We hire out underwater search gear for fossil hunts and lost-property jobs from piers and small boats. We need a small tethered grab claw that its operator drives by camera, to lift finds out of sand where we now send a diver.

1. Volume: 25 a year.
2. It picks single finds of 40 to 150 mm and up to 1 kg out of loose sand, down to 10 m, in sea and fresh water (IP68).
3. The claw grips with 20 N at the tips of each side, opens or shuts within 8 s, and keeps its hold if the power fails.
4. It drives ahead and astern, turns, rises with the full 1 kg, and hovers with little effort.
5. The operator sees the claw and the ground under it, also in dark water.
6. It uses our stock cable: 20 m long, 6 mm outside, two 0.75 mm² power cores (0.95 ohm there and back) and two signal pairs. Supply is 48 V and 400 W at the vehicle.
7. Crews haul it up by a lifting line or by the cable: 150 N on either. They also grab whatever sticks out: 100 N there.
8. If one tip snags, hauling must free the vehicle without bending the claw.
9. One person carries it: at most 10 kg dry, and 700 x 650 x 600 mm with the claw shut and lines off.
10. A failed propulsion unit is changed on the quay with hand tools, without cutting or splicing cable.
11. Parts and shop work should stay under 6,000 dollars each.
12. We have a general workshop with lathe, mill, saws and an assembly bench. Outside suppliers do casting, moulding, sheet metal, welding, 3D printing, machining, heat treatment, coating and circuit boards.

The designer's answer:

**What the sand and the haul ask for**

The smallest find is 40 mm, so no gap between the claw's fingers may reach that, yet sand must run out. A 1 kg find weighs under 10 N in water. Three loads size the structure: 20 N of grip on a single tip, 150 N on line or cable, and 100 N on whatever a hand catches. The snag is the awkward one, because a 150 N haul can end on one tip.

**Two combs that sieve**

Solid scoops would lift sand with the find and push water as they shut. I use two jaws of seven 8 mm rods at 42 mm pitch, which leaves 34 mm between rods. The pivots stand 320 mm apart. Each jaw swings 55 degrees, from tips 8 mm apart to about 710 mm. Shut, the cage is about 300 mm wide at its belly. Its two ends stay open, so the operator must centre the find.

With the whole grip on one tine, the lever to the lower bar is at most 261 mm: 20 N x 0.261 m = 5.2 N m. An 8 mm rod has a section modulus of 50 mm³, so the stress is 104 MPa. Aluminium 6061-T6 yields at 240 MPa at least. Soft rod yields near 55 MPa, but the 16 mm knee radius stretches the skin by 25%, which T6 would not bear. The tines are therefore headed and bent soft, then solution treated and aged, and anodised last. Milled HDPE half-bars clamp them.

**One screw for both jaws**

A motor for each jaw would need a second drive and a second sealed shaft, and the jaws could close unevenly. One motor serves the price better. It turns a double crank of 117 mm radius, with a link to each jaw.

With the jaws shut, 20 N at tips 349 mm below the pivot is 7 N m. The link acts 60 mm from the pivot, so it pulls 116 N. Two links at 111 mm ask 26 N m of the crank shaft. A direct gear motor would have to hold that all the time. Instead a Tr8 x 2 screw moves a nut 49 mm from the shaft, with about 470 N. At a friction of 0.15 that takes 0.41 N m. The motor gives 0.2 N m at its rated 0.7 A, so at 1.4 A it gives about 0.4, or 0.43 after the 24:26 gears. The margin is thin, and the slanting fork uses it up: it presses the nut on its guide with about 160 N, whose friction asks another 0.02 N m. Gears, shaft and seals take more, so the gear pair must be made slower, and each vehicle's trip current has to be set with a spring scale.

The thread's lead angle is 5 degrees, so it locks while friction stays above 0.09, and no brake is needed. The stroke of 34 mm is 17 turns at 203 rpm, about 5 s.

**What gives when a tip snags**

Each link is a rod in a socket. A shoulder takes its push, and a 1.3 mm aluminium pin takes its pull. The pin must hold the 116 N grip and let go before a tine yields, so it shears at 175 to 200 N. With the jaws shut, 200 N in the link is 77 N straight down on one tip. The tine then bends over 152 mm: 11.7 N m and 233 MPa, or about 244 with the belly's curve and the straight pull counted, which is right at the least yield.

This works only near the shut end. In mid-swing the tip hangs almost under its pivot and hardly loads the pin. With the jaw wide open the pull pushes on the shoulder instead. There one tine starts to yield at about 100 N.

**Six thrusters with their motors in the arms**

Two lift propellers would raise the find but could not trim both pitch and roll. Four at the corners give 4 x 10 N, and 40 N x 0.168 m = 6.7 N m of pitch. Two more at the stern drive and turn the vehicle. They sit high, clear of the claw, and pitch the nose by up to an estimated 2.9 N m, which the lift thrusters must correct.

A 28 mm motor inside a 65 mm duct would block 19% of it. An 18 mm pod blocks 8%. So the flooded motor lies in the arm pipe, or at the stern in the mast's cross tube, and drives through a pair of mitre gears in the pod, at the cost of gears, shims and three bearings in each thruster. All six are alike except for the propeller's hand and the cable's length.

**A frame of pipe that also floats**

The frame is 42.2 x 3.6 mm PVC pipe with sintered PA12 fittings. Welded aluminium tube of 2 mm wall would weigh much the same, but its joints would have to be welded tight and then straightened. Sawn pipe and epoxy serve the price. The pipe's bore varies, so each end is bored to 35.4 mm. The bonded joints have a 35.1 mm spigot, and a tongue underneath sets their angle.

Rails, posts, tees and the mast's foot and upright are filled with closed-cell foam, and a foam float sits behind the claw drive. The vehicle displaces 8.1 litres, so at 8.3 kg it is neutral in the sea. In fresh water it is 8.1 x 0.025 x 9.8 = 2 N heavy, a twentieth of the lift thrust.

A 100 N pull on a lift duct acts 182 mm from the arm's root. That is 18 N m, or 9 MPa in the nylon spigot.

**Power, eyes and the dry housing**

At 12 V the rated 24 A would lose 23 V in the cable. At 50 V the vehicle draws 6.2 A and loses 6 V, so the shore supply is set to 56 V and a converter on board makes 12 V.

With every drive at its peak the vehicle would take 419 W. The processor's limit for the three thrusters of each side, still 15 A for two seconds and 11 A after that, must therefore come down to 13.5 A at the peak. With 2.5 A for claw, lamps and electronics that is 29.5 A at 12 V, or 354 W, and 381 W with the converter's loss of 7%. It costs about a tenth of the peak thrust when all six push at once.

Electronics sit in a turned PVC housing on an aluminium base that carries the converter's heat into the water. A 120 degree camera looks down through a dome, tilted 20 degrees back towards the tines, with two lamps ahead of it. The cable is clamped in rubber on a collar round the front cross pipe, so that a haul does not reach its potting.

**Making twenty-five**

The most numerous of the branched pieces, the thruster's leg, runs to 150 a year, too few for a moulding tool. Shapes with branches and hollows are sintered in nylon; most round plastic pieces are turned from PVC or acetal. The drive plate and screw frame are milled. Motors, ball bearings, speed controllers, glands, rod ends and the dome are bought.

**Assembly and the quay**

Floats are foamed and weighed first, then the frame is bonded. The claw drive is built on its plate and bolted under the posts. Jaws go on with their arms, then thrusters, then the housing. Motor cables run unbroken in or under the frame. To change a thruster, open the housing, lift the controller board, release the contacts from the plug, slacken the gland and take out one screw. The hull is then vacuum tested again.

**Check against the brief**

- Finds of 40 to 150 mm: met for those at least 40 mm across, up to 150 mm in a cage of about 300 mm; a slim one can slip endways through the 34 mm gaps. Does the buyer count slim finds too? If so, the combs need a mesh, and its drag in sand has to be tested. Open ends and digging in sand: to be tested.
- 1 kg lift: to be tested with the propellers; it needs under 10 N, plus 2 N in fresh water, of the rated 40 N.
- 10 m, IP68: to be tested; hull and claw box each have a vacuum test plug.
- 20 N grip: narrowly missed by calculation, for the present gear pair leaves the motor nothing for the losses in gears, shaft and seals. A slower pair has to be sized, and the grip then tested, for it depends on screw friction. Time: met, about 5 s of the 8 s allowed, which leaves room for those gears. Hold without power: to be tested, for the greased thread must keep its friction above 0.09; failing that, the motor needs a brake.
- Driving and turning: to be tested. Hover: to be tested, for it depends on the finished mass; at 7.5 kg the vehicle would float up with 8 N in the sea and need ballast.
- View: met by angle; the rearmost tips lie up to about 57 degrees aft of plumb, and the view reaches 80. Light in dark water: to be tested.
- 48 V, 400 W: met at the rated 310 W, but missed at the 419 W peak until the processor's limit is cut as above, to 381 W.
- Stock cable: met; gland and clamp take its 6 mm, and the vehicle needs only its two power cores, one pair for video and one for data.
- 150 N on line or cable: to be tested at inserts and clamp.
- 100 N on what sticks out: at a duct, pipe and spigot hold, with 9 MPa in nylon that bears about 45; its bonds, stays and screws are to be tested, as are handle, lamps and dome. Missed at a tine's tip, where such a pull bends the tine or shears a link's pin; the cure is the snag's, below.
- Snag: missed in mid-swing and wide open; only near the shut end should the pin go first, with no sure margin. Pins are renewed each season. Each tine needs a tip that breaks away wherever the jaw stands, above the 100 N grab and below 138 N, which is the 150 N haul less a 10 N find and 2 N in fresh water. Rods, link pins and claw drive must outlast it; all four have to be sized and tested, and thicker rods add mass and need a wider knee, or their skin may tear in bending. The model that follows has neither these tips and what must outlast them nor the mesh yet; the first must be in before its release, and the mesh too if slim finds count.
- Size: met, about 621 x 569 x 503 mm even with the tips at their lowest, against 700 x 650 x 600 mm.
- Mass: the budget is 7.5 kg, while neutral trim implies 8.3 kg. Both are under 10 kg with 8 mm rods. But 100 N at a tip is 26 N m at the lower bar, which asks for rods of about 11 mm, and fourteen of those add 0.8 kg. That makes 9.1 kg before the foam to float them and a stronger claw drive: to be weighed on the first one.
- Thruster change: met by layout, but the housing must be opened; threading the new cable through the frame is to be tested.
- Price: not costed. Pipe frame, single claw motor and like thrusters serve it, but parts and shop work have to be added up against the 6,000 dollars before release.
- 25 a year: sawing, turning and milling suit the workshop, and printing, heat treatment and coating the suppliers. Who heads and bends the 350 tines a year has still to be settled.

design.py (build123d, millimetres) builds the pieces and their assembly, and ends with product, the parts list, where each made piece names the folder of its shop programs. Its other words: bodies: what moves as one, the first standing still; joins: how the copies of a body hold; joints: a tree, each at 0 in the pose drawn; stops: copies that meet at the end of a range; loops: pins that close a linkage; couples: gears, screws, belts and cables; followers: pushed along until they touch; cables: drawn only; order: each copy with the way it comes from, and how far; show: about six seconds of the product at work; digs: goes into the ground; yearly: how many are made in a year; spec: the ratings, loads, sizes and flows of such a product; drives: what moves each axis; tools: tool points with their payload; balances: it walks, flies, swims or balances. Part 1 of 4:

FILE: design.py
"""A tethered underwater grab with six thrusters, a camera housing and two tined jaws."""
import math

from build123d import *


# ---- Frame. Heights count from the centre line of its pipes; the nose points to -y.
FRAME_Z = 383  # centre line above the sea floor
PIPE_D, PIPE_WALL = 42.2, 3.6  # 1 1/4 inch schedule 40 pipe
PIPE_BORE = PIPE_D - 2 * PIPE_WALL
RAIL_X, ARM_Y, POST_Y, NOSE_Y = 80, 168, 78, -352
STUB = 23  # from a fitting's centre to its shoulder
PIPE_SEAT, PIPE_SEAT_L = 35.4, 16.5  # bored in both ends, for this pipe is sold with any bore from 34 to 35
SPIGOT_D, SPIGOT_BORE, SPIGOT_L = 35.1, 30, 16  # bonded into those seats
NOTCH_W, NOTCH_L, TONGUE_PLAY, TONGUE_BELOW = 6.35, 7, 0.1, 0.5  # under each joint the fitting's tongue lies in the pipe's notch and clocks it
FITTING_WALL, LEAD_IN = 2.6, 0.8
BULKHEAD, POUR_HOLE = 4, 8  # rail pipes, posts, tees and mast are floats, each poured full of closed-cell foam before the frame is bonded
WAY_X, WAY_Z, WAY_W, WAY_H, WAY_WALL, WAY_BEND = 2.3, -24, 10, 5.2, 1.6, 13  # the aft motors' cables lie in pairs under the rails, in a way through each post
WAY_EYE, TEE_EYE, MAST_EYE, WAY_OFF = 6, 18, 30, 26.5  # and on through an eye under each tee and one behind the mast
ARM_HOLE, MAST_HOLE = 8, 12  # where they go in to their motors
NOSE_DRAIN, NOSE_VENT, VENT_D, VENT_LEAN = 40, 28, 3, 35  # nose, crosses and centre pipe flood, against the housing's lift
RAIL_L = 2 * (POST_Y - STUB)
SHORT_L = ARM_Y - POST_Y - 2 * STUB
CENTRE_L = 2 * (RAIL_X - STUB)
NOSE_STUB, NOSE_R = -NOSE_Y - ARM_Y - STUB - RAIL_L, 26
POST_TOP, POST_FOOT = 43, -80
EYE_BOSS, POST_CAP = 13, 6
POST_LUG, POST_LUG_D, POST_LUG_H = 29, 12, 13  # carries the claw drive
MAST_H = 81
HANDLE_D, HANDLE_L = 21.3, 94
HANDLE_LEAN, HANDLE_OUT, HANDLE_H, HANDLE_R = 45, 39, 102, 14
SOCKET_L, SOCKET_RECESS = 30, 6
HANDLE_BORE, SOCKET_FLOOR, SOCKET_KEY, BOND_GAP = 12, 2, 1.2, 0.15
PLUG_D, PLUG_FLANGE, PLUG_RIM, PLUG_L, PLUG_BORE, PLUG_CIRCLE = 20, 26, 3, 11, 15, 10  # leads the front motors' cables into the frame, and keys the collar
COLLAR_D, COLLAR_FROM = 47.5, -15  # bonded round the centre pipe, it takes the tether's pull
CLAMP_X, CLAMP_Y, CLAMP_W, CLAMP_TOP, CLAMP_H, CLAMP_T, CLAMP_SCREW = 14, 32, 28, 4, 30, 8, 9  # from the centre pipe's middle
LINER_D, CLAMP_BORE = 10, 9.3  # with the cap screwed home, the rubber's wall is squeezed by a sixth
FLOAT_W, FLOAT_TOP, FLOAT_CHIN, FLOAT_STEP, FLOAT_END, FLOAT_KEEL, FLOAT_SLOPE = 114, -25, -57, 135, 212, -130, 16  # behind the claw drive, stepped to clear crank and link
FLOAT_WALL, FLOAT_R, FLOAT_EDGE, FLOAT_POUR, FLOAT_SEAT, FLOAT_WELL = 1.6, 26, 4, 14, 7.2, 10
FLOAT_SCREWS = [(x, (FLOAT_TOP + FLOAT_CHIN) / 2) for x in (25, -25)]
BRIDLE_H, RING_D, RING_WIRE = 122, 20, 4
EYE_OUTER, EYE_INNER, EYE_COLLAR = 17, 10, 10
HOIST_Y, STOPPER_D = -46, 14  # the rear legs run out to stoppers, so that a taut line holds the ring here, over the centre of mass
TAIL_LEAD, TAIL_HANGS = 10, (-29, 7)  # with the line slack, their tails hang inboard of the posts

# ---- Thruster. Its origin is where the two shafts cross; the arm lies along -x, the propeller along -z.
LIFT_X, STERN_X = 248, 120
POD_D, POD_TOP, POD_END = 18, 15, -27
LEG_W, LEG_H = 17, 28
CAP_OUT, CAP_IN = -37, -45
LEG_SPIGOT, LEG_END, LEG_SCREW = 35, -59, -52
POD_BORE, POD_CEILING, POD_RELIEF, POD_LAND, POD_RAMP = 13, 8, 13.8, -22, 0.8
SMALL_CORD, SMALL_RING_W, SMALL_RING_DEEP, CARRIER_SEAL, SLEEVE_SEAL = 1, 1.3, 0.8, -19, -18  # O-rings on carrier and sleeve shut the gear room
ARM_L = LIFT_X + CAP_IN - RAIL_X - STUB
DRAIN_D, DRAIN_AT, FLUTE_W, FLUTE_DEEP = 6, 28, 3, 1.2  # water into the motor's room, and air out of it
DUCT_D, DUCT_BORE, DUCT_TOP, DUCT_H, DUCT_LIP = 73, 65, -17, 34, 1  # turned from 2 1/2 inch schedule 40 pipe
STAY_T, STAY_TURNS, STAY_ROOT, STAY_BOSS, STAY_BOSS_L = 4.5, (180, 60, -60), -15, 7.5, 11
DUCT_SCREW_Z, DUCT_SCREW_L, DUCT_SCREW_HEAD, DUCT_SCREW_BELOW = -24.5, 13, 5.5, 0.1  # ISO 7050
PROP_HUB, PROP_HUB_H, PROP_PITCH, BLADES = 14, 14, 55, 3
BLADE = [(5, 12, 2.6), (12, 18, 2.4), (19, 24, 2.1), (25, 23, 1.8), (28.5, 17, 1.6), (30.5, 8, 1.4)]  # radius, chord, thickness
MITRE_M, MITRE_Z, MITRE_FACE, MITRE_HUB, MITRE_BACK, MITRE_SCREW = 0.75, 15, 2.6, 9.5, -12, -9.3
SEAT_D, SEAT_END, SEAT_FLAT = 4, -4.5, 1.5  # the seats of gears and bearings on both shafts
POD_BEARING_D, POD_BEARING_W, POD_RACE, POD_SEAT, POD_SHOULDER = 9, 4, 5.6, 8.97, 7.5  # 684, pressed in
SHIM_D, SHIM_T = 5.5, 0.5  # behind each mitre gear, chosen from 0.2 to 0.8 to suit the leg
END_PLAY, RUN_FIT, SLIP_FIT, PRESS_FIT = 0.2, 0.06, 0.02, 0.02
PROP_SHAFT, PROP_COLLAR, PROP_SHAFT_END, PROP_THREAD, DRIVE_PIN, DRIVE_PIN_L = 6, 5, -51, 4, 2, 10
PROP_RELIEF, PROP_RELIEF_W = 3, 1.3
SLEEVE_FLANGE, SLEEVE_RIM, SLEEVE_BORE, SLEEVE_RELIEF, SLEEVE_SCREW, SLEEVE_BOSS = 17, 2, 4.6, 0.5, -22.5, 10.5
HUB_GAP = 0.5  # the hub runs clear of the sleeve: the bearings take its thrust
PROP_TOP = POD_END - SLEEVE_RIM - HUB_GAP
DRIVE_PIN_Z = PROP_TOP - DRIVE_PIN
PROP_SHOULDER = PROP_TOP - PROP_HUB_H - END_PLAY  # the nut pulls its washer down on this, and leaves the hub unsqueezed
CARRIER_D, CARRIER_FACE, CARRIER_ROOM, CARRIER_ROOM_END = 29, -43, 11, -45
INPUT_SHAFT, INPUT_HEAD, INPUT_HEAD_FROM, INPUT_HEAD_TO, INPUT_SOCKET = 5, 10, -57, -46, 8.5
CARRIER_SCREW, CARRIER_SCREW_SUNK = 11.6, 2.5  # two screws through the leg's cap draw the carrier on to its shoulder
CARRIER_FLAT, LEG_INSERT_L = 10, 6  # the flat makes room for the leg's brass insert, which the thruster's screw goes into
INPUT_SCREW = LEG_SCREW  # the key reaches it through that insert and a hole in the carrier
MOTOR_D, MOTOR_L, MOTOR_HOLES, MOTOR_BOSS, MOTOR_SHAFT, MOTOR_SHAFT_L, MOTOR_TURN = 28, 38, 19, 1.5, 4, 10, -45

# ---- Jaws. The origin is on the pivot; x points outward.
PIVOT_X = 160
TINES, TINE_PITCH, TINE_D, TINE_LEAN = 7, 42, 8, 14
TINE_LEGS = [80, 234, 148, 26]  # from the pivot, corner to corner, to the tip
TINE_BENDS = [(44, 16), (-82, 75), (-20, 40)]  # degrees outward, radius
TINE_START, TINE_HEAD, TINE_HEAD_H, TINE_CHAMFER = 8, 11, 3, 0.25
CHISEL, CHISEL_LAND = 25, 1.5  # each tip is bevelled from above, to get under a flat find
BAR_L, BAR_H, BAR_T, BAR_TOP = 270, 45, 19, 15
BAR_GAP, GROOVE_D = 0.2, 8.1  # each bar is two halves that squeeze the tines
HALF_T = (BAR_T - BAR_GAP) / 2
POCKET_L, HEAD_SLOT, HEAD_SLOT_DEEP, PIN_SLOT, PIN_SLOT_DEEP = 14.6, 3.2, 5.6, 2.6, 1.1  # for each tine's head and its cross pin
SPRING_PIN, SPRING_PIN_L = 2, 12  # ISO 8752
SPREADER_AT = 30.5  # from the knee to the lower bar's middle
BOSS_D, PEG_D = 24, 14
PIVOT_PIN, PIVOT_PIN_L, PIVOT_FLOOR, PIVOT_BUSH, PIVOT_SEAT = 8, 24, 2, 10, 12
BOSS_TOP = ARM_Y - BAR_L / 2 - 1 - END_PLAY
TINE_Y = [(k - (TINES - 1) / 2) * TINE_PITCH for k in range(TINES)]
GAP_Y = [y + TINE_PITCH / 2 for y in TINE_Y[:-1]]
HINGE_SCREWS = [(y, -21) for y in GAP_Y] + [(GAP_Y[0], 6), (GAP_Y[-1], 6)]
SPREADER_SCREWS = [(y, 0) for y in GAP_Y[1:]]
TAPPING_D, TAPPING_CLEAR, PILOT, PILOT_DEEP = 2.9, 3.1, 2.2, 7.5  # tapping screws
LUG_Y, LUG_W, LUG_T, LUG_FOOT, LUG_BALL, LUG_TOP, LUG_SCREW = GAP_Y[0], 12, 9.5, -21, 36.5, 43, 14
LUG_WASHER, LUG_WASHER_T, LUG_RECESS, LUG_RECESS_DEEP = 12, 1, 12.7, 3.3  # the lug is bolted through both halves
JAW_SHUT, JAW_OPEN = -17.5, 37.5

# ---- Claw drive. The origin is on the crank's axis, on the drive plate's top face.
DRIVE_Z, PLATE_T = -67, 8
BOX_W, BOX_FRONT, BOX_REAR, BOX_H = 130, -60, 79, 47
BOX_R, BOX_WALL, BOX_ROOM = 26, 12, 39.5
BOX_Y, BOX_L = (BOX_FRONT + BOX_REAR) / 2, BOX_REAR - BOX_FRONT
EARS, EAR_D, EAR_FILLET = [(x, y) for x in (RAIL_X, -RAIL_X) for y in (POST_LUG - POST_Y, POST_Y - POST_LUG)], 13, 4
EAR_PLAY = 2.5  # the ears are slotted across, for what the posts lean
RIM_LINE, SEAL_LINE = 4.2, 9.2  # screws and O-ring, in from the cover's edge
SEAL_CORD, SEAL_W, SEAL_DEEP = 2, 2.7, 1.55  # face seals
COVER_SCREWS = [(s * (BOX_W / 2 - RIM_LINE), BOX_Y + y) for s in (1, -1) for y in (-30, 30)] + [(x, BOX_Y + s * (BOX_L / 2 - RIM_LINE)) for s in (1, -1) for x in (-32, 32)]
COVER_DOWELS = [(s * (BOX_W / 2 - RIM_LINE), BOX_Y) for s in (1, -1)]
DOWEL, DOWEL_PRESS, DOWEL_SLIP = 3, 2.97, 3.03
BOX_PORT_X, BOX_PORT_L = 16, 20  # the cable's penetrator and a vacuum test plug, M10 x 1.5, each with a nut inside
AXIS_Z, SCREW_Y, GEAR_M, PINION_Z, WHEEL_Z = 19.5, 49, 1, 24, 26
GEAR_MOTOR_Y = SCREW_Y - GEAR_M * (PINION_Z + WHEEL_Z) / 2
GEAR_MOTOR_D, GEAR_MOTOR_X, GEAR_MOTOR_HOLES, GEAR_MOTOR_BOSS, GEAR_MOTOR_SHAFT = 28, 32, 22, 16, 6
FRAME_IN, FRAME_FAR_IN = 26, -26.4  # the walls that stop the nut, jaws shut and jaws open
FRAME_OUT, FRAME_FAR, FRAME_H = 36, -35, 36
FRAME_FRONT, FRAME_FAR_FRONT, FRAME_GUIDE, FRAME_BACK, FRAME_FILLET = -2, 40, 60, 66, 5
FRAME_SCREWS = [(32, 2.5), (32, 62.5), (-31, 62)]
FRAME_DOWELS = [(32, 38), (-22, 63)]
BEARING_D, BEARING_BORE, BEARING_W, BEARING_RACE, BEARING_LIP = 17, 6, 9, 9.6, 14  # 30/6, two rows in angular contact
RETAINER_T, RETAINER_W, RETAINER_SCREW = 1.9, 20, 13.5
LEAD_D, LEAD_PITCH, LEAD_ROOT, LEAD_TO, LEAD_COLLAR, LEAD_END, LEAD_TAIL, LEAD_BUSH = 8, 2, 5.5, 23, 26.2, 51, 5, 7  # Tr8 x 2
GEAR_FROM, GEAR_TO, GEAR_HUB, PINION_FROM, PINION_SCREW, WHEEL_SPACER, WHEEL_PIN = 40, 45.5, 13, 34.5, 37.5, 9.5, 48.3
NUT_L, NUT_FRONT, NUT_H, NUT_CORNER, TRUNNION, TRUNNION_PRESS, TRUNNION_L, TRUNNION_OUT = 18, 8, 29.6, 5.2, 6, 5.97, 12, 3.4
FORK_T, FORK_GAP, FORK_HUB, FORK_W, FORK_TIP, FORK_SLOT, FORK_TAIL = 3.04, 30, 24, 15, 57, 47, 33
FORK_Z = AXIS_Z - FORK_GAP / 2 - FORK_T
SPACER_D, SPACER_BORE = 19, 16
SHAFT_D, SQUARE, JOURNAL, JOURNAL_TOP, JOURNAL_SEAT = 16, 11, 10, 44.3, 45
SHAFT_SEALS, RING_CORD, RING_W, RING_DEEP = [-4, -10], 1.5, 2, 1.2
CLIP_GROOVE, CLIP_W = 9.6, 1.1  # DIN 471 10 x 1
HOUSING_D, HOUSING_FLANGE, HOUSING_T, HOUSING_SCREWS = 24, 42, 8, 33
CRANK_R, CRANK_T, CRANK_HUB, CRANK_END, CRANK_SQUARE = 117, 6.35, 32, 15, 12
CRANK_TOP = -PLATE_T - HOUSING_T - END_PLAY
LINK_L, LINK_D = 142, 12
LINK_SOCKET_L, LINK_SPIGOT, LINK_SPIGOT_L = 34, 7, 12  # each link is a rod in a socket: its shoulder pushes, and a shear pin pulls
SHEAR_PIN, SHEAR_PIN_L, SHEAR_HOLE = 1.3, 10, 1.35  # holds the grip, and lets go before a snagged tine yields
ROD_END_REACH, BALL_W, BALL_WASHER = 20, 8, 1  # from the ball to the link's face
CRANK_BALL_Z = CRANK_TOP + BALL_WASHER + BALL_W / 2
SWITCH_AT, SWITCH_FREE, SWITCH_PRESS, SWITCH_PLUNGER, SWITCH_HOLES, SWITCH_T = 27, 8.9, 0.9, -2.5, 9.5, 6.4  # with the nut on its wall: 0.4 past the operating point, 0.1 short of the plunger's stop
SLIDE_T, SLIDE_W, SLIDE_FRONT, SLIDE_BACK, SLIDE_R, SLIDE_SCREW = 1.9, 15, 4, -22, 3, -15.5  # each switch stands on a slotted slide
SLIDE_RANGE, SLIDE_PLAY, SLIDE_RECESS = 1, 0.1, 1.5  # which is set by so much either way in its recess, and clamped
BOX_PLUG, BOX_PLUG_AT = (6, 22, 15.5), (-47.5, 0)  # parts the cover's lead from motor, switches and probe
BOX_PROBE_AT = (-24, 3)  # beside the shaft's seals
ANODE_D, ANODE_L = 12, 10  # zinc, one on each aluminium piece that carries much stainless steel
PLATE_ANODE, CRANK_ANODE, BASE_ANODE = (-68, POST_Y - POST_LUG), (0, 30), (-56, 0)

# ---- Camera housing. The origin is on its axis, at the height of the frame's centre line.
HULL_Y, HULL_D, HULL_SHOULDER, HULL_TOP = -256, 130, 18, 92
LID_T, NUB, NUB_H = 8, 42, 15
HOOD_D, HOOD_TOP, HOOD_END = 176, -21.5, -57
HOOD_WALL, HOOD_PLATE, HOOD_LUG, HOOD_LUG_D, HOOD_LUG_H, HOOD_NOTCH, HOOD_NOTCH_FROM = 3, 3.5, 55, 11, 11, 60, 68
HOOD_HOLE, HOOD_LEAD_IN = 107, 0.6  # the base's O-ring, 105.2 across on its groove, passes without touching
NECK_D, NECK_SEAL, NECK_THREAD, NECK_SEAL_TO, NECK_THREAD_TO, NECK_TO = 114, 104, 102, -7, 10, 24  # M102 x 2
LID_SEAL, LID_THREAD, LID_SEAL_TO, LID_THREAD_TO, LID_END, LID_BORE = 122, 120, 80, 64, 67, 110  # M120 x 2
HULL_PITCH, HULL_FIT, RELIEF, HULL_CORD, HULL_GROOVE_W, HULL_GROOVE_DEEP = 2, 0.1, 4, 3, 4.15, 2.35
BASE_D, BASE_UNDER, BASE_FLOOR, BASE_TOP, BASE_BORE, BASE_SEAL, LID_SEAL_Z, BASE_DOWEL = 124, -31, -21, 7, 93, -14, 86, 58.5
BASE_SEAT = HOOD_TOP - HOOD_PLATE
LOCK_R, LOCK_TURNS, LOCK_W, LOCK_DEEP, LOCK_NOTCHES = 56, (-30, -150), 4.8, 3, 12  # two screws stand in notches of the neck, so that the hull stays when the lid is turned
PORT_CIRCLE, PORT_THREAD, PORT_HEX, PORT_H, GLAND_H = 82, 10, 14, 12, 18  # M10 penetrators
MOTOR_PLUG, MOTOR_PLUG_Z = (5.5, 10, 25), -6  # one above each motor's gland
TETHER_PORT, CLAW_PORT, THRUSTER_PORTS, LAMP_PORTS, DEPTH_PORT, TEST_PORT = 75, 105, [-15, 15, 195, 165, 45, 135], [-75, -105], 225, -45  # degrees
DOME_D, DOME_WALL, DOME_FLANGE, DOME_RIM, DOME_SCREWS, DOME_SEAL, CAMERA_Z = 48, 3, 65, 5, 56, 47, -62
CAMERA_W, CAMERA_TILT, YOKE_T, YOKE_W, YOKE_TOP, YOKE_SCREW, WIRE_HOLE, WIRE_Y = 19, 20, 2.5, 12, 4, 5, 4, -17.5
CAMERA_T, CAMERA_SWING, YOKE_STOP = 12, 45, (1.5, 2, 3)
LAMP_TURNS, LAMP_Z = [-77, -111], -47
LAMP_D, LAMP_H, LAMP_PAD = 20, 24, 2.5
TRIM_PLATES, TRIM_T, TRIM_INNER, TRIM_OUTER, TRIM_TURNS, TRIM_HOLE = 1, 4.76, 63, 84.5, (-59, -9), 5  # so many each side under the hood
BRICK, BRICK_Y, BRICK_HOLES, BRICK_FOOT = (58, 37, 12.7), 3.5, (47.2, 26.2), 5  # quarter brick
STANDOFFS = [(x, y) for x in (17, -17) for y in (26, -26)]
SHELF_UP, SHELF_T, SHELF_WIDE, SHELF_NARROW, SHELF_R, SHELF_SLOT = 25, 3.04, (68, 34), (45, 63), 3, (4, -22, 20, 10)
ESC, ESC_X, ESC_HOLES = (29, 29, 7), 17, 20
BOARD_UP, BOARD_D, BOARD_T = 35, 94, 1.6
SHELF_TOP = BASE_FLOOR + SHELF_UP + SHELF_T
PROBE_AT = (8, -23)
CONNECTORS = {"XT60": (15.6, 8.2, 24), "XT30": (10.2, 5.2, 19), "VH2": (7.9, 8.5, 16.5), "XH6": (17.4, 5.8, 10), "XH2": (7.4, 5.8, 10), "PH4": (9.9, 4.5, 8), "PH2": (5.9, 4.5, 8)}  # socket with its plug
POWER_PINS = {"XT60": (7.2, 4.5), "XT30": (5, 1.8), "VH2": (3.96, 1.7)}  # pitch and hole
HEADERS = {  # kind, place on the board, turn, and the angle at which its lead goes down past the rim; plugs and fuses face the lid
    "supply": ("XT60", -23, 4, 90, 180), "left power": ("XT30", -18.5, -17, 180, 212), "right power": ("XT30", 18.5, -17, 0, -32),
    "claw": ("XH6", -4, 30, 0, CLAW_PORT), "right lamp": ("XH2", 8, -28, 0, LAMP_PORTS[0]), "left lamp": ("XH2", -8, -28, 0, LAMP_PORTS[1]),
    "tether": ("PH4", 6, 37, 0, 84), "left signal": ("PH4", -19, 35, 0, 128), "right signal": ("PH4", 19, 35, 0, 52),
    "camera": ("PH4", 0, -36, 0, -86), "depth": ("PH4", -27.5, -24.5, 0, DEPTH_PORT), "leak": ("PH2", 0, -28, 0, -98),
    "inlet": ("VH2", 30, 24.5, 0, 74), "converter": ("VH2", 22.5, 3, 270, 0)}

# ---- Threads: pitch, tap drill, clearance hole.
PITCH = {2: 0.4, 3: 0.5, 4: 0.7, 5: 0.8, 6: 1, 10: 1.5}
CORE = {2: 1.6, 3: 2.5, 4: 3.3, 5: 4.2, 6: 5, 10: 8.5}
CLEAR = {2: 2.4, 3: 3.4, 4: 4.5, 5: 5.5, 10: 10.2}
SINK = {3: 6.72, 4: 8.96}  # ISO 10642 heads
WASHER_T = {3: 0.5, 4: 0.8}  # ISO 7089
SINK_BELOW = 0.5  # of a countersunk head under a pipe's crown
TAP_DEEP = {"slide": 4.4, "plate": 5, "retainer": 5.5, "base": 6, "standoff": 7, "float": 9.1, "crank": 13, "cover": 13.5, "link": 15}

UP, DOWN = (Align.CENTER, Align.CENTER, Align.MIN), (Align.CENTER, Align.CENTER, Align.MAX)
X, Y, Z = Vector(1, 0, 0), Vector(0, 1, 0), Vector(0, 0, 1)


def facing(point, way):
    """A place whose z points that way."""
    return Location(Plane(Vector(point), z_dir=Vector(way)))


def polar(radius, degrees, z=0):
    return Vector(radius * math.cos(math.radians(degrees)), radius * math.sin(math.radians(degrees)), z)


def half_section(points):
    """The sketch of a turned piece, from (diameter, z) pairs."""
    with BuildSketch(Plane.XZ, mode=Mode.PRIVATE) as section:
        Polygon(*[(d / 2, z) for d, z in points], align=None)
    return section.sketch


def hole(d, depth):
    Cylinder(d / 2, depth, align=DOWN, mode=Mode.SUBTRACT)


def drill_depth(size, depth):
    return round(depth + 1.5 * PITCH[size] + 0.1, 1)


def tapped(size, depth):
    """A blind thread, with its core hole running on below it."""
    hole(size, depth)
    hole(CORE[size], drill_depth(size, depth))


def sunk(size, depth):
    """A clearance hole for a countersunk screw."""
    hole(CLEAR[size], depth)
    Cone(CLEAR[size] / 2, SINK[size] / 2, (SINK[size] - CLEAR[size]) / 2, align=DOWN, mode=Mode.SUBTRACT)


def lead_in(d, size=0.5):
    Cone(d / 2, d / 2 + size, size, align=DOWN, mode=Mode.SUBTRACT)


def groove(d, root, z, width):
    """The four corners of a groove in a rising half section."""
    return [(d, z - width / 2), (root, z - width / 2), (root, z + width / 2), (d, z + width / 2)]


# ================================================================ Jaw linkage
def tine_corners():
    """The pivot, the tine's corners and its tip, in the jaw's plane."""
    corners, angle = [Vector(0, 0, 0)], -TINE_LEAN
    for leg, (bend, _) in zip(TINE_LEGS, [*TINE_BENDS, (0, 0)]):
        corners.append(corners[-1] + Vector(math.sin(math.radians(angle)), 0, -math.cos(math.radians(angle))) * leg)
        angle += bend
    return corners


def bar_place(leg, along):
    """On a tine's leg: x along the bar, y up the leg, z outward."""
    top, foot = tine_corners()[leg:leg + 2]
    up = (top - foot).normalized()
    return Location(Plane(top - up * along, x_dir=Y, z_dir=Y.cross(up)))


HINGE_BAR, SPREADER = bar_place(0, 0), bar_place(1, SPREADER_AT)
JAW_BALL = (SPREADER * Pos(LUG_Y - LUG_W / 2 - BALL_WASHER - BALL_W / 2, LUG_BALL, -BAR_T / 2 - LUG_T / 2)).position


def crank_angle(jaw):
    """The crank's angle when the jaws stand so many degrees further open than drawn."""
    ball = JAW_BALL.rotate(Axis.Y, -jaw) + Vector(PIVOT_X, 0, -DRIVE_Z - CRANK_BALL_Z)
    along = (ball.length ** 2 + CRANK_R ** 2 - LINK_L ** 2) / (2 * CRANK_R * math.hypot(ball.X, ball.Y))
    return math.degrees(math.asin(along) + math.atan2(ball.Y, ball.X))


def nut_x(jaw):
    return -SCREW_Y * math.tan(math.radians(crank_angle(jaw)))


def switch_place(jaw, side):
    """A limit switch, pressed by the fork's tail when the jaws stand at that angle."""
    return Rot(0, 0, crank_angle(jaw)) * Pos(side * (FORK_W / 2 + SWITCH_FREE - SWITCH_PRESS), -SWITCH_AT) * Rot(0, 0, 90 * side) * Pos(-SWITCH_PLUNGER, 0, SLIDE_T - SLIDE_RECESS)


SWITCHES = [switch_place(JAW_SHUT, -1), switch_place(JAW_OPEN, 1)]
SWITCH_SCREWS = [(s * SWITCH_HOLES / 2, 0) for s in (1, -1)]
SLIDE_SCREWS = [(place * Pos(0, SLIDE_SCREW, -SLIDE_T)).position for place in SWITCHES]
BOX_PORTS = [facing((s * BOX_PORT_X, BOX_FRONT, AXIS_Z), -Y) for s in (-1, 1)]
FLOAT_HOLES = [facing((x, BOX_REAR, z - DRIVE_Z), Y) for x, z in FLOAT_SCREWS]
CLAMP_SCREWS = [facing((CLAMP_X + s * CLAMP_SCREW, CLAMP_Y, CLAMP_TOP - CLAMP_H / 2), Y) for s in (1, -1)]
MOTOR_SCREWS = [polar(MOTOR_HOLES / 2, MOTOR_TURN + a, CARRIER_FACE) for a in (90, 270)]
CARRIER_SCREWS = [(0, s * CARRIER_SCREW) for s in (1, -1)]
HOUSING_HOLES = [tuple(polar(HOUSING_SCREWS / 2, a))[:2] for a in (0, 120, 240)]
GEAR_MOTOR_SCREWS = [(GEAR_MOTOR_Y + p.X, AXIS_Z + p.Y) for p in (polar(GEAR_MOTOR_HOLES / 2, a) for a in (45, 135, 225, 315))]
RETAINER_SCREWS = [(SCREW_Y, AXIS_Z + s * RETAINER_SCREW) for s in (1, -1)]
CABLE_PORTS = [TETHER_PORT, CLAW_PORT, *THRUSTER_PORTS, *LAMP_PORTS]
PORT_HOLES = [tuple(polar(PORT_CIRCLE / 2, a))[:2] for a in (*CABLE_PORTS, DEPTH_PORT, TEST_PORT)]
DOME_HOLES = [tuple(polar(DOME_SCREWS / 2, a))[:2] for a in (0, 90, 180, 270)]
YOKE_HOLES = [(YOKE_SCREW, 0), (-YOKE_SCREW, 0)]
BRICK_SCREWS = [(s * BRICK_HOLES[0] / 2, BRICK_Y + t * BRICK_HOLES[1] / 2) for s in (1, -1) for t in (1, -1)]
ESC_SCREWS = [(s * ESC_X + t * ESC_HOLES / 2, t * ESC_HOLES / 2) for s in (1, -1) for t in (1, -1)]
BASE_SCREWS = [tuple(polar(BASE_DOWEL, a))[:2] for a in (45, 135, 225, 315)]
LOCK_SCREWS = [tuple(polar(LOCK_R, a))[:2] for a in LOCK_TURNS]
PLUG_CABLES = [polar(PLUG_CIRCLE / 2, a) for a in (-60, 240)]
DUCT_SCREWS = [facing(polar(DUCT_D / 2, a, DUCT_SCREW_Z), polar(1, a)) for a in STAY_TURNS]


# ================================================================ Frame
def shoulder(point, way):
    """A place at a pipe's end, whose z points along the pipe and whose x points down."""
    return Location(Plane(Vector(point), x_dir=-Z, z_dir=way))


def tongue(width, length, outer, mode=Mode.ADD):
    """Under a shoulder: a fitting's round-nosed tongue, or the notch for it."""
    with Locations(Pos(outer, 0, length - width / 2) * Rot(0, 90, 0)):
        Cylinder(width / 2, PIPE_WALL + 1, align=DOWN, mode=mode)
        Box(length - width / 2, width, PIPE_WALL + 1, align=(Align.MIN, Align.CENTER, Align.MAX), mode=mode)


def spigot(closed=False):
    """On a fitting's shoulder: a spigot for the pipe. It is open, or closed by a bulkhead."""
    Cylinder(SPIGOT_D / 2, SPIGOT_L - LEAD_IN, align=UP)
    tongue(NOTCH_W - 2 * TONGUE_PLAY, NOTCH_L - 1, PIPE_D / 2 - TONGUE_BELOW)
    with Locations((0, 0, SPIGOT_L)):
        Cone(SPIGOT_D / 2, SPIGOT_D / 2 - LEAD_IN, LEAD_IN, align=DOWN)
    bore_end = SPIGOT_L - BULKHEAD * closed
    with Locations((0, 0, bore_end)):
        hole(SPIGOT_BORE, bore_end + FITTING_WALL + 1)


def cable_way(plane, length, wall=0, mode=Mode.SUBTRACT):
    """The slot that a pair of motor cables passes, or the wall round it."""
    with BuildSketch(plane, mode=Mode.PRIVATE) as section:
        SlotOverall(WAY_W + 2 * wall, WAY_H + 2 * wall)
    extrude(section.sketch, length / 2, dir=plane.z_dir, both=True, mode=mode)


def under_rail(y):
    return Plane((0, y, WAY_Z), x_dir=X, z_dir=Y)


def pipe_seat(notch=True):
    """In a pipe's end: the seat for a spigot, and the notch for its tongue."""
    with Locations(Rot(180, 0, 0)):
        hole(PIPE_SEAT, PIPE_SEAT_L)
        lead_in(PIPE_SEAT)
    if notch:
        tongue(NOTCH_W, NOTCH_L, PIPE_D / 2, Mode.SUBTRACT)


def hood_lug(at, root):
    """A lug for the hood's screw, on a web that grows from the fitting at root."""
    with BuildSketch(Plane.XY.offset(HOOD_TOP), mode=Mode.PRIVATE) as web:
        with Locations(Location((at + root) / 2, (0, 0, math.degrees(math.atan2((root - at).Y, (root - at).X))))):
            SlotCenterToCenter((root - at).length, HOOD_LUG_D)
    extrude(web.sketch, HOOD_LUG_H)
    with Locations(facing(at + Z * HOOD_TOP, -Z)):
        hole(5, 9)  # M4 insert


def make_nose():
    lean = Rot(90 - HANDLE_LEAN, 0, 0)
    with BuildPart() as nose:
        for d, stub, mode in ((PIPE_D, NOSE_STUB, Mode.ADD), (PIPE_BORE, NOSE_STUB - FITTING_WALL, Mode.SUBTRACT)):  # as thick as the pipe, for it carries the handle
            with BuildLine() as path:
                FilletPolyline((RAIL_X, stub), (RAIL_X, 0), (-RAIL_X, 0), (-RAIL_X, stub), radius=NOSE_R)
            with BuildSketch(Plane((RAIL_X, stub, 0), x_dir=X, z_dir=-Y)):
                Circle(d / 2)
            sweep(path=path.wire(), mode=mode)
            if mode == Mode.ADD:
                with Locations(lean):
                    Cylinder(PIPE_D / 2 - 0.1, SOCKET_L, align=UP)
                for side in (1, -1):
                    hood_lug(Vector(side * HOOD_LUG, HULL_Y - HOOD_LUG - NOSE_Y), Vector(side * (RAIL_X - 8), HULL_Y - HOOD_LUG - NOSE_Y))
        with Locations(shoulder((RAIL_X, NOSE_STUB, 0), Y), shoulder((-RAIL_X, NOSE_STUB, 0), Y)):
            spigot()
        with Locations(lean * Pos(0, 0, SOCKET_FLOOR - FITTING_WALL)):
            Cylinder(HANDLE_D / 2 + FITTING_WALL, SOCKET_L - SOCKET_RECESS, align=UP)
        with Locations(lean * Pos(0, 0, SOCKET_L)):
            hole(PIPE_BORE, SOCKET_RECESS)
        with BuildSketch(Plane(lean).offset(SOCKET_FLOOR)):  # keyed socket for the handle
            Circle(HANDLE_D / 2 + BOND_GAP)
            with Locations((0, HANDLE_D / 2 - SOCKET_KEY + BOND_GAP)):
                Rectangle(HANDLE_D, HANDLE_D, align=(Align.CENTER, Align.MIN), mode=Mode.SUBTRACT)
        extrude(amount=SOCKET_L, mode=Mode.SUBTRACT)
        for x, turn, d in ((NOSE_DRAIN, 180, DRAIN_D), (NOSE_VENT, -VENT_LEAN, VENT_D)):
            with Locations(*[Rot(turn, 0, 0) * Pos(side * x, 0, PIPE_D / 2) for side in (1, -1)]):
                hole(d, 2 * FITTING_WALL)
    return nose.part


def make_handle():
    lean = Rot(90 - HANDLE_LEAN, 0, 0)
    root = (lean * Pos(0, 0, SOCKET_FLOOR)).position
    with BuildPart() as handle:
        with BuildLine() as path:
            FilletPolyline(root, (0, -HANDLE_OUT, HANDLE_OUT * math.tan(math.radians(HANDLE_LEAN))), (0, -HANDLE_OUT, HANDLE_H), radius=HANDLE_R)
        for d, length, mode in ((HANDLE_D, HANDLE_L, Mode.ADD), (HANDLE_BORE, HANDLE_L - 2 * FITTING_WALL, Mode.SUBTRACT)):
            with Locations(facing((0, -HANDLE_OUT, HANDLE_H), X)):
                Cylinder(d / 2 + 0.1, length, mode=mode)
            with BuildSketch(Plane(lean).offset(SOCKET_FLOOR)):
                Circle(d / 2)
            sweep(path=path.wire(), mode=mode)
        chamfer(handle.edges().filter_by(lambda e: abs(e.center().X) > HANDLE_L / 2 - 1), LEAD_IN)
        with Locations(lean * Pos(0, HANDLE_D / 2 - SOCKET_KEY, 0)):  # the key flat
            Box(HANDLE_D, HANDLE_D, SOCKET_L - SOCKET_RECESS + 1, align=(Align.CENTER, Align.MIN, Align.MIN), mode=Mode.SUBTRACT)
    return handle.part


def make_right_cross():
    with BuildPart() as cross:
        hood_lug(Vector(HOOD_LUG - RAIL_X, HULL_Y + HOOD_LUG + ARM_Y), Vector(-12, -14))
        with Locations(facing(-X * STUB, -X), facing(-Y * STUB, -Y)):  # room for the pipes beside the lug
            Cylinder(PIPE_D / 2 + BOND_GAP, STUB, align=UP, mode=Mode.SUBTRACT)
        with Locations(facing((0, 0, 0), X), facing((0, 0, 0), Y)):
            Cylinder(PIPE_D / 2, 2 * STUB)
            Cylinder(PIPE_D / 2 - FITTING_WALL, 2 * (STUB - FITTING_WALL), mode=Mode.SUBTRACT)
        with Locations(*[shoulder(way * STUB, way) for way in (X, -X, -Y)]):
            spigot()
        with Locations(shoulder(Y * STUB, Y)):
            spigot(closed=True)
    return cross.part


def make_left_cross():
    with BuildPart() as cross:
        add(make_right_cross())
        mirror(about=Plane.YZ, mode=Mode.REPLACE)
    return cross.part


def tee_body(wall, mode=Mode.ADD):
    with Locations(facing((0, 0, 0), X)):
        Cylinder(PIPE_D / 2 - wall, 2 * (STUB - wall), mode=mode)
    with Locations(facing((0, 0, 0), -Y)):
        Cylinder(PIPE_D / 2 - wall, STUB - wall, align=UP, mode=mode)


def make_tee():
    with BuildPart() as tee:
        tee_body(0)
        tee_body(FITTING_WALL, Mode.SUBTRACT)
        with Locations(*[shoulder(way * STUB, way) for way in (-X, -Y)]):
            spigot()
        with Locations(shoulder(X * STUB, X)):
            spigot(closed=True)
        cable_way(under_rail(-TEE_EYE), WAY_EYE, WAY_WALL, Mode.ADD)
        cable_way(under_rail(-TEE_EYE), WAY_EYE)
    return tee.part


def make_mirrored_tee():
    with BuildPart() as tee:
        add(make_tee())
        mirror(about=Plane.YZ, mode=Mode.REPLACE)
    return tee.part


def post_body(wall, top):
    r = PIPE_D / 2 - wall
    with BuildPart(mode=Mode.PRIVATE) as body:
        with BuildSketch(Plane.XZ):
            with BuildLine():
                Polyline((0, POST_FOOT - r), (0, top), (r, top), (r, POST_FOOT))
                RadiusArc((r, POST_FOOT), (0, POST_FOOT - r), r)
            make_face()
        revolve(axis=Axis.Z)
        with Locations(facing((0, 0, 0), Y)):
            Cylinder(r - 0.1, 2 * (STUB - wall))
    return body.part


def post_room():
    """The inside of a post, round its eye bolt's boss and its cable way."""
    with BuildPart(mode=Mode.PRIVATE) as room:
        add(post_body(FITTING_WALL, POST_TOP - POST_CAP))
        with Locations((0, 0, POST_TOP)):
            hole(EYE_BOSS, EYE_BOSS + 1)
        cable_way(under_rail(0), 2 * STUB, WAY_WALL)
    return room.part


def make_post():
    with BuildPart() as post:
        with BuildSketch(Plane.XY.offset(DRIVE_Z)):
            with Locations((0, POST_LUG / 2)):
                SlotCenterToCenter(POST_LUG, POST_LUG_D, rotation=90)
        extrude(amount=POST_LUG_H)
        add(post_body(0, POST_TOP))
        add(post_room(), mode=Mode.SUBTRACT)
        fillet(post.edges().group_by(Axis.Z)[-1], 1)
        with Locations(shoulder(Y * STUB, Y), shoulder(-Y * STUB, -Y)):
            spigot()
        cable_way(under_rail(0), 2 * STUB)
        with Locations((0, 0, POST_FOOT)):
            hole(POUR_HOLE, PIPE_D)
        with Locations(Pos(0, 0, POST_TOP), facing((0, POST_LUG, DRIVE_Z), -Z)):
            hole(6, 11)  # M5 inserts
    return post.part


def mast_room(length):
    """The inside of the mast's foot and upright. The cross tube's wall closes it above."""
    with BuildPart(mode=Mode.PRIVATE) as room:
        with Locations(facing((0, 0, 0), X)):
            Cylinder(PIPE_BORE / 2, length)
        Cylinder(PIPE_BORE / 2 - 0.1, MAST_H, align=UP)
        with Locations(facing((0, 0, MAST_H), X)):
            Cylinder(PIPE_D / 2, PIPE_D, mode=Mode.SUBTRACT)
    return room.part


def make_mast():
    top, eye = STERN_X + CAP_IN, Plane((0, WAY_OFF, MAST_EYE))
    with BuildPart() as mast:
        for z, length in ((0, CENTRE_L), (MAST_H, 2 * top)):
            with Locations(facing((0, 0, z), X)):
                Cylinder(PIPE_D / 2, length)
        Cylinder(PIPE_D / 2 - 0.1, MAST_H, align=UP)
        with Locations(eye):
            Box(WAY_W, WAY_OFF, WAY_EYE, align=(Align.CENTER, Align.MAX, Align.CENTER))
        cable_way(eye, WAY_EYE, WAY_WALL, Mode.ADD)
        cable_way(eye, WAY_EYE)
        add(mast_room(CENTRE_L), mode=Mode.SUBTRACT)
        with Locations(facing((0, 0, MAST_H), X)):
            Cylinder(PIPE_BORE / 2, 2 * top, mode=Mode.SUBTRACT)
        with Locations(facing((0, PIPE_D / 2, MAST_H - 1), Y)):
            hole(MAST_HOLE, PIPE_D / 2)
            lead_in(MAST_HOLE, 1)
        for side in (1, -1):
            with Locations(shoulder(X * side * CENTRE_L / 2, -X * side)):
                pipe_seat()
            with Locations(shoulder((side * top, 0, MAST_H), -X * side)):
                pipe_seat(notch=False)
            with Locations(facing((side * (STERN_X + LEG_SCREW), PIPE_D / 2, MAST_H), Y)):
                pipe_screw_hole()
            with Locations((side * DRAIN_AT, 0, MAST_H - PIPE_BORE / 2 + 1)):
                hole(DRAIN_D, PIPE_WALL + 2)
    return mast.part


def pipe_screw_hole():
    """The countersunk hole of the screw that holds a thruster."""
    hole(CLEAR[4], PIPE_WALL + 1)
    Cone(CLEAR[4] / 2, SINK[4] / 2 + SINK_BELOW, (SINK[4] - CLEAR[4]) / 2 + SINK_BELOW, align=DOWN, mode=Mode.SUBTRACT)


def pipe(length, both_notches=True):
    with BuildSketch(Plane.YZ, mode=Mode.PRIVATE) as section:
        Circle(PIPE_D / 2)
        Circle(PIPE_BORE / 2, mode=Mode.SUBTRACT)
    extrude(section.sketch, length)
    with Locations(shoulder((0, 0, 0), X)):
        pipe_seat()
    with Locations(shoulder((length, 0, 0), -X)):
        pipe_seat(both_notches)


def make_rail_pipe():
    with BuildPart() as rail:
        pipe(RAIL_L)
    return rail.part


def make_short_pipe():
    with BuildPart() as short:
        pipe(SHORT_L)
    return short.part


def make_centre_pipe():
    with BuildPart() as centre:
        pipe(CENTRE_L)
        with Locations(facing((CENTRE_L / 2, 0, -PIPE_D / 2), -Z)):
            hole(PLUG_D, PIPE_D / 2)
        with Locations((CENTRE_L / 2, 0, PIPE_D / 2)):
            hole(VENT_D, PIPE_D / 2)
    return centre.part


ARM_PEG, ARM_SCREW = PIVOT_X - RAIL_X - STUB, ARM_L + LEG_SCREW - CAP_IN


def make_arm_pipe(side=1):
    with BuildPart() as arm:
        pipe(ARM_L, both_notches=False)
        with Locations(facing((ARM_PEG, side * PIPE_D / 2, 0), Y * side)):
            hole(PEG_D, PIPE_D / 2)
        with Locations(facing((ARM_SCREW, 0, -PIPE_D / 2), -Z)):
            pipe_screw_hole()
        with Locations(facing((DRAIN_AT, 0, -PIPE_D / 2), -Z)):
            hole(ARM_HOLE, PIPE_D / 2)
    return arm.part


def make_mirrored_arm_pipe():
    return make_arm_pipe(side=-1)


def make_pivot_boss():
    with BuildPart() as boss:
        Cylinder(BOSS_D / 2, BOSS_TOP, align=UP)
        fillet(boss.edges().group_by(Axis.Z)[-1], 2)
        with Locations(facing((0, 0, 0), X)):  # the saddle
            Cylinder(PIPE_D / 2, BOSS_D + 2, mode=Mode.SUBTRACT)
        with Locations((0, 0, PIPE_BORE / 2)):
            Cone(PEG_D / 2 - BOND_GAP - 0.5, PEG_D / 2 - BOND_GAP, 0.5, align=UP)
            with Locations((0, 0, 0.5)):
                Cylinder(PEG_D / 2 - BOND_GAP, PIPE_WALL + 1, align=UP)
        with Locations((0, 0, BOSS_TOP)):  # the pin is bonded in, and shut in between this floor and the hinge bar
            hole(PIVOT_PIN + 2 * BOND_GAP, BOSS_TOP - PIPE_BORE / 2 - PIVOT_FLOOR)
            lead_in(PIVOT_PIN + 2 * BOND_GAP)
    return boss.part


PLUG_OUTSIDE = [(PLUG_FLANGE - 1, 0), (PLUG_FLANGE, 0.5), (PLUG_FLANGE, PLUG_RIM), (PLUG_D - 0.1, PLUG_RIM), (PLUG_D - 0.1, PLUG_RIM + PLUG_L - 0.5), (PLUG_D - 1.1, PLUG_RIM + PLUG_L)]


PLUG_INSIDE = [(PLUG_BORE + 2, PLUG_RIM + PLUG_L), (PLUG_BORE, PLUG_RIM + PLUG_L - 1), (PLUG_BORE, 1), (PLUG_BORE + 2, 0)]


def make_cable_plug():
    with BuildPart() as plug:
        revolve(half_section(PLUG_OUTSIDE + PLUG_INSIDE))
    return plug.part


def clamp_groove():
    with Locations((CLAMP_X, CLAMP_Y, CLAMP_TOP)):
        hole(CLAMP_BORE, CLAMP_H)


def make_tether_collar():
    """Its origin is in the middle of the centre pipe."""
    end, foot = CLAMP_X + CLAMP_W / 2, CLAMP_TOP - CLAMP_H
    with BuildPart() as collar:
        with BuildSketch(Plane.YZ.offset(end)):
            Polygon((0, 0), (0, -PIPE_BORE / 2), (CLAMP_Y - CLAMP_T, foot), (CLAMP_Y, foot), (CLAMP_Y, CLAMP_TOP), (0, CLAMP_TOP), align=None)
        extrude(amount=-CLAMP_W)
        with Locations(facing(X * end, X)):
            Cylinder(COLLAR_D / 2, end - COLLAR_FROM, align=DOWN)
            hole(PIPE_D + 2 * BOND_GAP, end - COLLAR_FROM)
        clamp_groove()
        with Locations(*CLAMP_SCREWS):
            hole(5, 9)  # M4 inserts
        for side, d in ((-Z, PLUG_D + 2 * BOND_GAP), (Z, 2 * VENT_D)):
            with Locations(facing(side * COLLAR_D / 2, side)):
                hole(d, COLLAR_D / 2)
    return collar.part


def make_tether_clamp():
    with BuildPart() as clamp:
        with Locations((CLAMP_X, CLAMP_Y, CLAMP_TOP)):
            Box(CLAMP_W, CLAMP_T, CLAMP_H, align=(Align.CENTER, Align.MIN, Align.MAX))
        fillet(clamp.edges().group_by(Axis.Y)[-1], 1)
        clamp_groove()
        with Locations(*[place * Pos(0, 0, CLAMP_T) for place in CLAMP_SCREWS]):
            hole(CLEAR[4], CLAMP_T)
    return clamp.part

# ================================================================ Floats
# With them the vehicle displaces 8.1 litres and is neutral in sea water, 2 N heavy in fresh; its centre of buoyancy lies 14 above its centre of mass.
def float_body(wall):
    """The stern float, so far in from its skin. Two open wells lead to its screws."""
    tail = FLOAT_TOP - (FLOAT_END - BOX_REAR) * math.tan(math.radians(FLOAT_SLOPE))
    with BuildPart(mode=Mode.PRIVATE) as body:
        with BuildSketch(Plane.YZ):
            Polygon((BOX_REAR, FLOAT_TOP), (BOX_REAR, FLOAT_CHIN), (FLOAT_STEP, FLOAT_CHIN), (FLOAT_STEP, FLOAT_KEEL), (FLOAT_END, FLOAT_KEEL), (FLOAT_END, tail), align=None)
            if wall:
                offset(amount=-wall, kind=Kind.INTERSECTION)
        extrude(amount=FLOAT_W / 2 - wall, both=True)
        fillet(body.edges().group_by(Axis.Y)[-1].filter_by(Axis.Z), FLOAT_R - wall)
        fillet(body.edges().filter_by(lambda e: not (e.geom_type == GeomType.LINE and abs((e % 0).Z) > 0.999 and e.center().Y > FLOAT_STEP + FLOAT_R)), FLOAT_EDGE - wall)
        with BuildSketch(Plane.XZ.offset(-BOX_REAR - FLOAT_SEAT * (not wall))):
            with Locations(*[(x, z + FLOAT_WELL) for x, z in FLOAT_SCREWS]):
                SlotCenterToCenter(2 * FLOAT_WELL, FLOAT_WELL + 2 * wall, rotation=90)
        extrude(amount=BOX_REAR - FLOAT_END, mode=Mode.SUBTRACT)
    return body.part


def make_stern_float():
    """Its foam is poured keel up, with a vent at each of the two high places. Pour hole and vents are then stopped with epoxy."""
    with BuildPart() as shell:
        add(float_body(0))
        add(float_body(FLOAT_WALL), mode=Mode.SUBTRACT)
        with Locations(*[facing((x, BOX_REAR + FLOAT_SEAT, z), Y) for x, z in FLOAT_SCREWS]):
            hole(CLEAR[4], FLOAT_SEAT)
        for y, z, d in (((FLOAT_STEP + FLOAT_END) / 2, FLOAT_KEEL, FLOAT_POUR), (FLOAT_END - FLOAT_POUR, FLOAT_KEEL, DRAIN_D), (BOX_REAR + FLOAT_POUR, FLOAT_CHIN, DRAIN_D)):
            with Locations(facing((0, y, z), -Z)):
                hole(d, FLOAT_WALL + 1)
    return shell.part


def make_float_foam():
    with BuildPart() as foam:
        add(float_body(FLOAT_WALL))
    return foam.part


def make_rail_foam():
    with BuildPart() as foam:
        with Locations(facing(X * RAIL_L / 2, X)):
            Cylinder(PIPE_BORE / 2, RAIL_L - 2 * PIPE_SEAT_L)
    return foam.part


def make_post_foam():
    with BuildPart() as foam:
        add(post_room())
        with Locations(facing((0, 0, 0), Y)):
            Cylinder(SPIGOT_BORE / 2, 2 * (STUB + SPIGOT_L))
    return foam.part


def make_tee_foam():
    with BuildPart() as foam:
        tee_body(FITTING_WALL)
        for way, length in ((-X, SPIGOT_L), (-Y, SPIGOT_L), (X, SPIGOT_L - BULKHEAD)):
            with Locations(facing((0, 0, 0), way)):
                Cylinder(SPIGOT_BORE / 2, STUB + length, align=UP)
    return foam.part


def make_mast_foam():
    with BuildPart() as foam:
        add(mast_room(CENTRE_L - 2 * PIPE_SEAT_L))
    return foam.part


# ================================================================ Thruster
def make_thruster_leg():
    reach, foot = DUCT_BORE / 2 - 1, POD_END + 0.5
    with BuildPart() as leg:
        for turn in STAY_TURNS:  # three stays carry the duct; the one on the arm's side rises to the leg
            root, rim = (0, 0) if turn == 180 else (STAY_ROOT, DUCT_TOP - 3)
            with BuildSketch(Plane.XZ.rotated((0, 0, turn))):
                Polygon((0, foot), (reach, foot), (reach, rim), (POD_D / 2, root), (0, root), align=None)
            extrude(amount=STAY_T / 2, both=True)
        with Locations(*DUCT_SCREWS):
            Cylinder(STAY_BOSS / 2, (DUCT_D - DUCT_BORE) / 2 + STAY_BOSS_L, align=DOWN)
        Cylinder(DUCT_BORE / 2, 2 * DUCT_H, mode=Mode.INTERSECT)
        with BuildSketch(Plane.YZ):
            Ellipse(LEG_W / 2, LEG_H / 2)
        extrude(amount=CAP_OUT)
        with Locations((0, 0, POD_END)):
            Cylinder(POD_D / 2, POD_TOP - POD_END, align=UP)
        fillet(leg.edges().group_by(Axis.Z)[-1], 0.8)
        with BuildSketch():  # cap and spigot
            Polygon((CAP_OUT, 0), (CAP_OUT, PIPE_D / 2 - 1.5), (CAP_OUT - 1.5, PIPE_D / 2), (CAP_IN, PIPE_D / 2), (CAP_IN, LEG_SPIGOT / 2), (LEG_END + LEAD_IN, LEG_SPIGOT / 2), (LEG_END, LEG_SPIGOT / 2 - LEAD_IN), (LEG_END, 0), align=None)
        revolve(axis=Axis.X)
        with BuildSketch(Plane.YZ.offset(LEG_END)):  # the carrier's room, with a pad for the insert
            Circle(CARRIER_D / 2 + 0.2)
            with Locations((0, -CARRIER_FLAT - 0.3)):
                Rectangle(CARRIER_D, CARRIER_D, align=(Align.CENTER, Align.MAX), mode=Mode.SUBTRACT)
        extrude(amount=CARRIER_FACE - LEG_END, mode=Mode.SUBTRACT)
        with Locations(facing((LEG_END, 0, 0), -X)):
            hole(POD_RELIEF, POD_LAND - LEG_END)  # only the carrier's tip is guided
            hole(POD_BORE, -LEG_END)
            lead_in(CARRIER_D + 0.4)
        with Locations(facing((POD_LAND, 0, 0), -X)):  # leads its O-ring in
            Cone(POD_BORE / 2, POD_RELIEF / 2, POD_RAMP, align=DOWN, mode=Mode.SUBTRACT)
        with Locations(*[Rot(turn, 0, 0) * Pos(LEG_END, 0, LEG_SPIGOT / 2 - FLUTE_DEEP) for turn in (-90, 0, 90)]):  # vents: one lies on top in every arm
            Box(CAP_IN - LEG_END + FLUTE_DEEP, FLUTE_W, PIPE_D / 2, align=(Align.MIN, Align.CENTER, Align.MIN), mode=Mode.SUBTRACT)
        with Locations(*[Rot(0, 90, 0) * facing(point, -Z) for point in MOTOR_SCREWS]):
            hole(6.5, 3.5)  # for the motor screws' heads
        with Locations(*[facing((CAP_OUT, y, 0), X) for _, y in CARRIER_SCREWS]):
            hole(TAPPING_CLEAR, CAP_OUT - CARRIER_FACE)
            hole(TAPPING_HEAD + 0.5, CARRIER_SCREW_SUNK)
        with Locations(facing((0, 0, POD_END), -Z)):
            hole(POD_BORE, POD_CEILING - POD_END)
            lead_in(POD_BORE)
        with Locations(facing((LEG_SCREW, 0, -LEG_SPIGOT / 2), -Z)):
            hole(5, LEG_SPIGOT / 2)  # M4 insert
        with Locations(facing((SLEEVE_BOSS, 0, SLEEVE_SCREW), X)):
            Cylinder(4, SLEEVE_BOSS - POD_BORE / 2 - 0.1, align=DOWN)
            hole(CLEAR[3], SLEEVE_BOSS)  # this screw draws the sleeve to the wall
        undercut = [(POD_BORE, CLEAR[3] / 2 + POD_RAMP), (POD_RELIEF, CLEAR[3] / 2 + 0.1)]  # the sleeve's O-ring passes that hole without touching it
        revolve(half_section([(d, SLEEVE_SCREW + z) for d, z in [(0, undercut[0][1]), *undercut, *[(d, -z) for d, z in undercut[::-1]], (0, -undercut[0][1])]]), mode=Mode.SUBTRACT)
        with Locations(*DUCT_SCREWS):
            hole(PILOT, DUCT_SCREW_L + 1)
    return leg.part


DUCT_OUTSIDE = [(DUCT_D - 1, -DUCT_H), (DUCT_D, 0.5 - DUCT_H), (DUCT_D, -0.5), (DUCT_D - 1, 0)]
DUCT_INSIDE = [(DUCT_BORE + 2 * DUCT_LIP, 0), (DUCT_BORE, -DUCT_LIP), (DUCT_BORE, DUCT_LIP - DUCT_H), (DUCT_BORE + 2 * DUCT_LIP, -DUCT_H)]


DUCT_SINK = DUCT_SCREW_HEAD + 2 * DUCT_SCREW_BELOW


def make_duct():
    with BuildPart() as duct:
        revolve(half_section(DUCT_OUTSIDE + DUCT_INSIDE))
        with Locations(*[Pos(0, 0, -DUCT_TOP) * place for place in DUCT_SCREWS]):
            hole(TAPPING_CLEAR, DUCT_D - DUCT_BORE)
            lead_in(TAPPING_CLEAR, (DUCT_SINK - TAPPING_CLEAR) / 2)
    return duct.part


def make_right_propeller():
    with BuildPart(mode=Mode.PRIVATE) as blade:
        for radius, chord, thick in BLADE:
            with BuildSketch(Plane.YZ.offset(radius)):
                with Locations((0, -PROP_HUB_H / 2)):
                    SlotOverall(chord, thick, rotation=math.degrees(math.atan(PROP_PITCH / (2 * math.pi * radius))))
        loft()
    with BuildPart() as propeller:
        Cylinder(PROP_HUB / 2, PROP_HUB_H, align=DOWN)
        chamfer(propeller.edges().group_by(Axis.Z)[0], 0.6)
        with PolarLocations(0, BLADES, 90):
            add(blade.part)
        hole(PROP_SHAFT + 0.2, PROP_HUB_H)
        Box(DRIVE_PIN_L + 0.6, DRIVE_PIN + 0.3, 1.5 * DRIVE_PIN, align=DOWN, mode=Mode.SUBTRACT)  # takes the drive pin
    return propeller.part


def make_left_propeller():
    with BuildPart() as propeller:
        add(make_right_propeller())
        mirror(about=Plane.YZ, mode=Mode.REPLACE)
    return propeller.part


# The carrier and the input shaft are drawn along z, which is the thruster's x.
CARRIER_TIP, SLEEVE_END = MITRE_BACK - SHIM_T, POD_END - SLEEVE_RIM
GEAR_BEARING = CARRIER_TIP - POD_BEARING_W


def bearing_seat(face, way):
    """From an end face inward: lead-in, seat, and a shoulder for the outer ring."""
    return [(POD_SEAT + 0.6, face), (POD_SEAT, face + 0.3 * way), (POD_SEAT, face + POD_BEARING_W * way), (POD_SHOULDER, face + POD_BEARING_W * way)]


SLEEVE_D, POD_GROOVE = POD_BORE - RUN_FIT, POD_BORE - 2 * SMALL_RING_DEEP
CARRIER_OUTSIDE = [(CARRIER_D - 1, LEG_END), (CARRIER_D, LEG_END + 0.5), (CARRIER_D, CARRIER_FACE - 0.5), (CARRIER_D - 1, CARRIER_FACE), (SLEEVE_D, CARRIER_FACE),
                   *groove(SLEEVE_D, POD_GROOVE, CARRIER_SEAL, SMALL_RING_W), (SLEEVE_D, CARRIER_TIP - 0.5), (SLEEVE_D - 1, CARRIER_TIP)]
CARRIER_INSIDE = [*bearing_seat(CARRIER_TIP, -1), (POD_SHOULDER, CARRIER_ROOM_END), (CARRIER_ROOM, CARRIER_ROOM_END), (CARRIER_ROOM, LEG_END + 0.3), (CARRIER_ROOM + 0.6, LEG_END)]


def make_motor_carrier():
    with BuildPart() as carrier:
        revolve(half_section(CARRIER_OUTSIDE + CARRIER_INSIDE))
        with Locations((CARRIER_FLAT, 0, LEG_END)):
            Box(CARRIER_D, CARRIER_D, CARRIER_FACE - LEG_END, align=(Align.MIN, Align.CENTER, Align.MIN), mode=Mode.SUBTRACT)
        for places, d in ((MOTOR_SCREWS, CLEAR[3]), ([(x, y, CARRIER_FACE) for x, y in CARRIER_SCREWS], PILOT)):
            with Locations(*places):
                hole(d, CARRIER_FACE - LEG_END)
        with Locations(facing((CARRIER_FLAT, 0, INPUT_SCREW), X)):
            hole(CLEAR[3], CARRIER_FLAT)
    return carrier.part


SHAFT_TIP = [(SEAT_D, SEAT_END - 0.3), (SEAT_D - 0.6, SEAT_END)]
INPUT_OUTSIDE = [(INPUT_HEAD - 0.6, INPUT_HEAD_FROM), (INPUT_HEAD, INPUT_HEAD_FROM + 0.3), (INPUT_HEAD, INPUT_HEAD_TO - 0.3), (INPUT_HEAD - 0.6, INPUT_HEAD_TO), (INPUT_SHAFT, INPUT_HEAD_TO), (INPUT_SHAFT, GEAR_BEARING), (SEAT_D, GEAR_BEARING), *SHAFT_TIP]
FLAT_W = 4  # the flat for a mitre gear's set screw


def seat_flat():
    with Locations((SEAT_FLAT, 0, MITRE_SCREW)):
        Box(SEAT_D, SEAT_D, FLAT_W, align=(Align.MIN, Align.CENTER, Align.CENTER), mode=Mode.SUBTRACT)
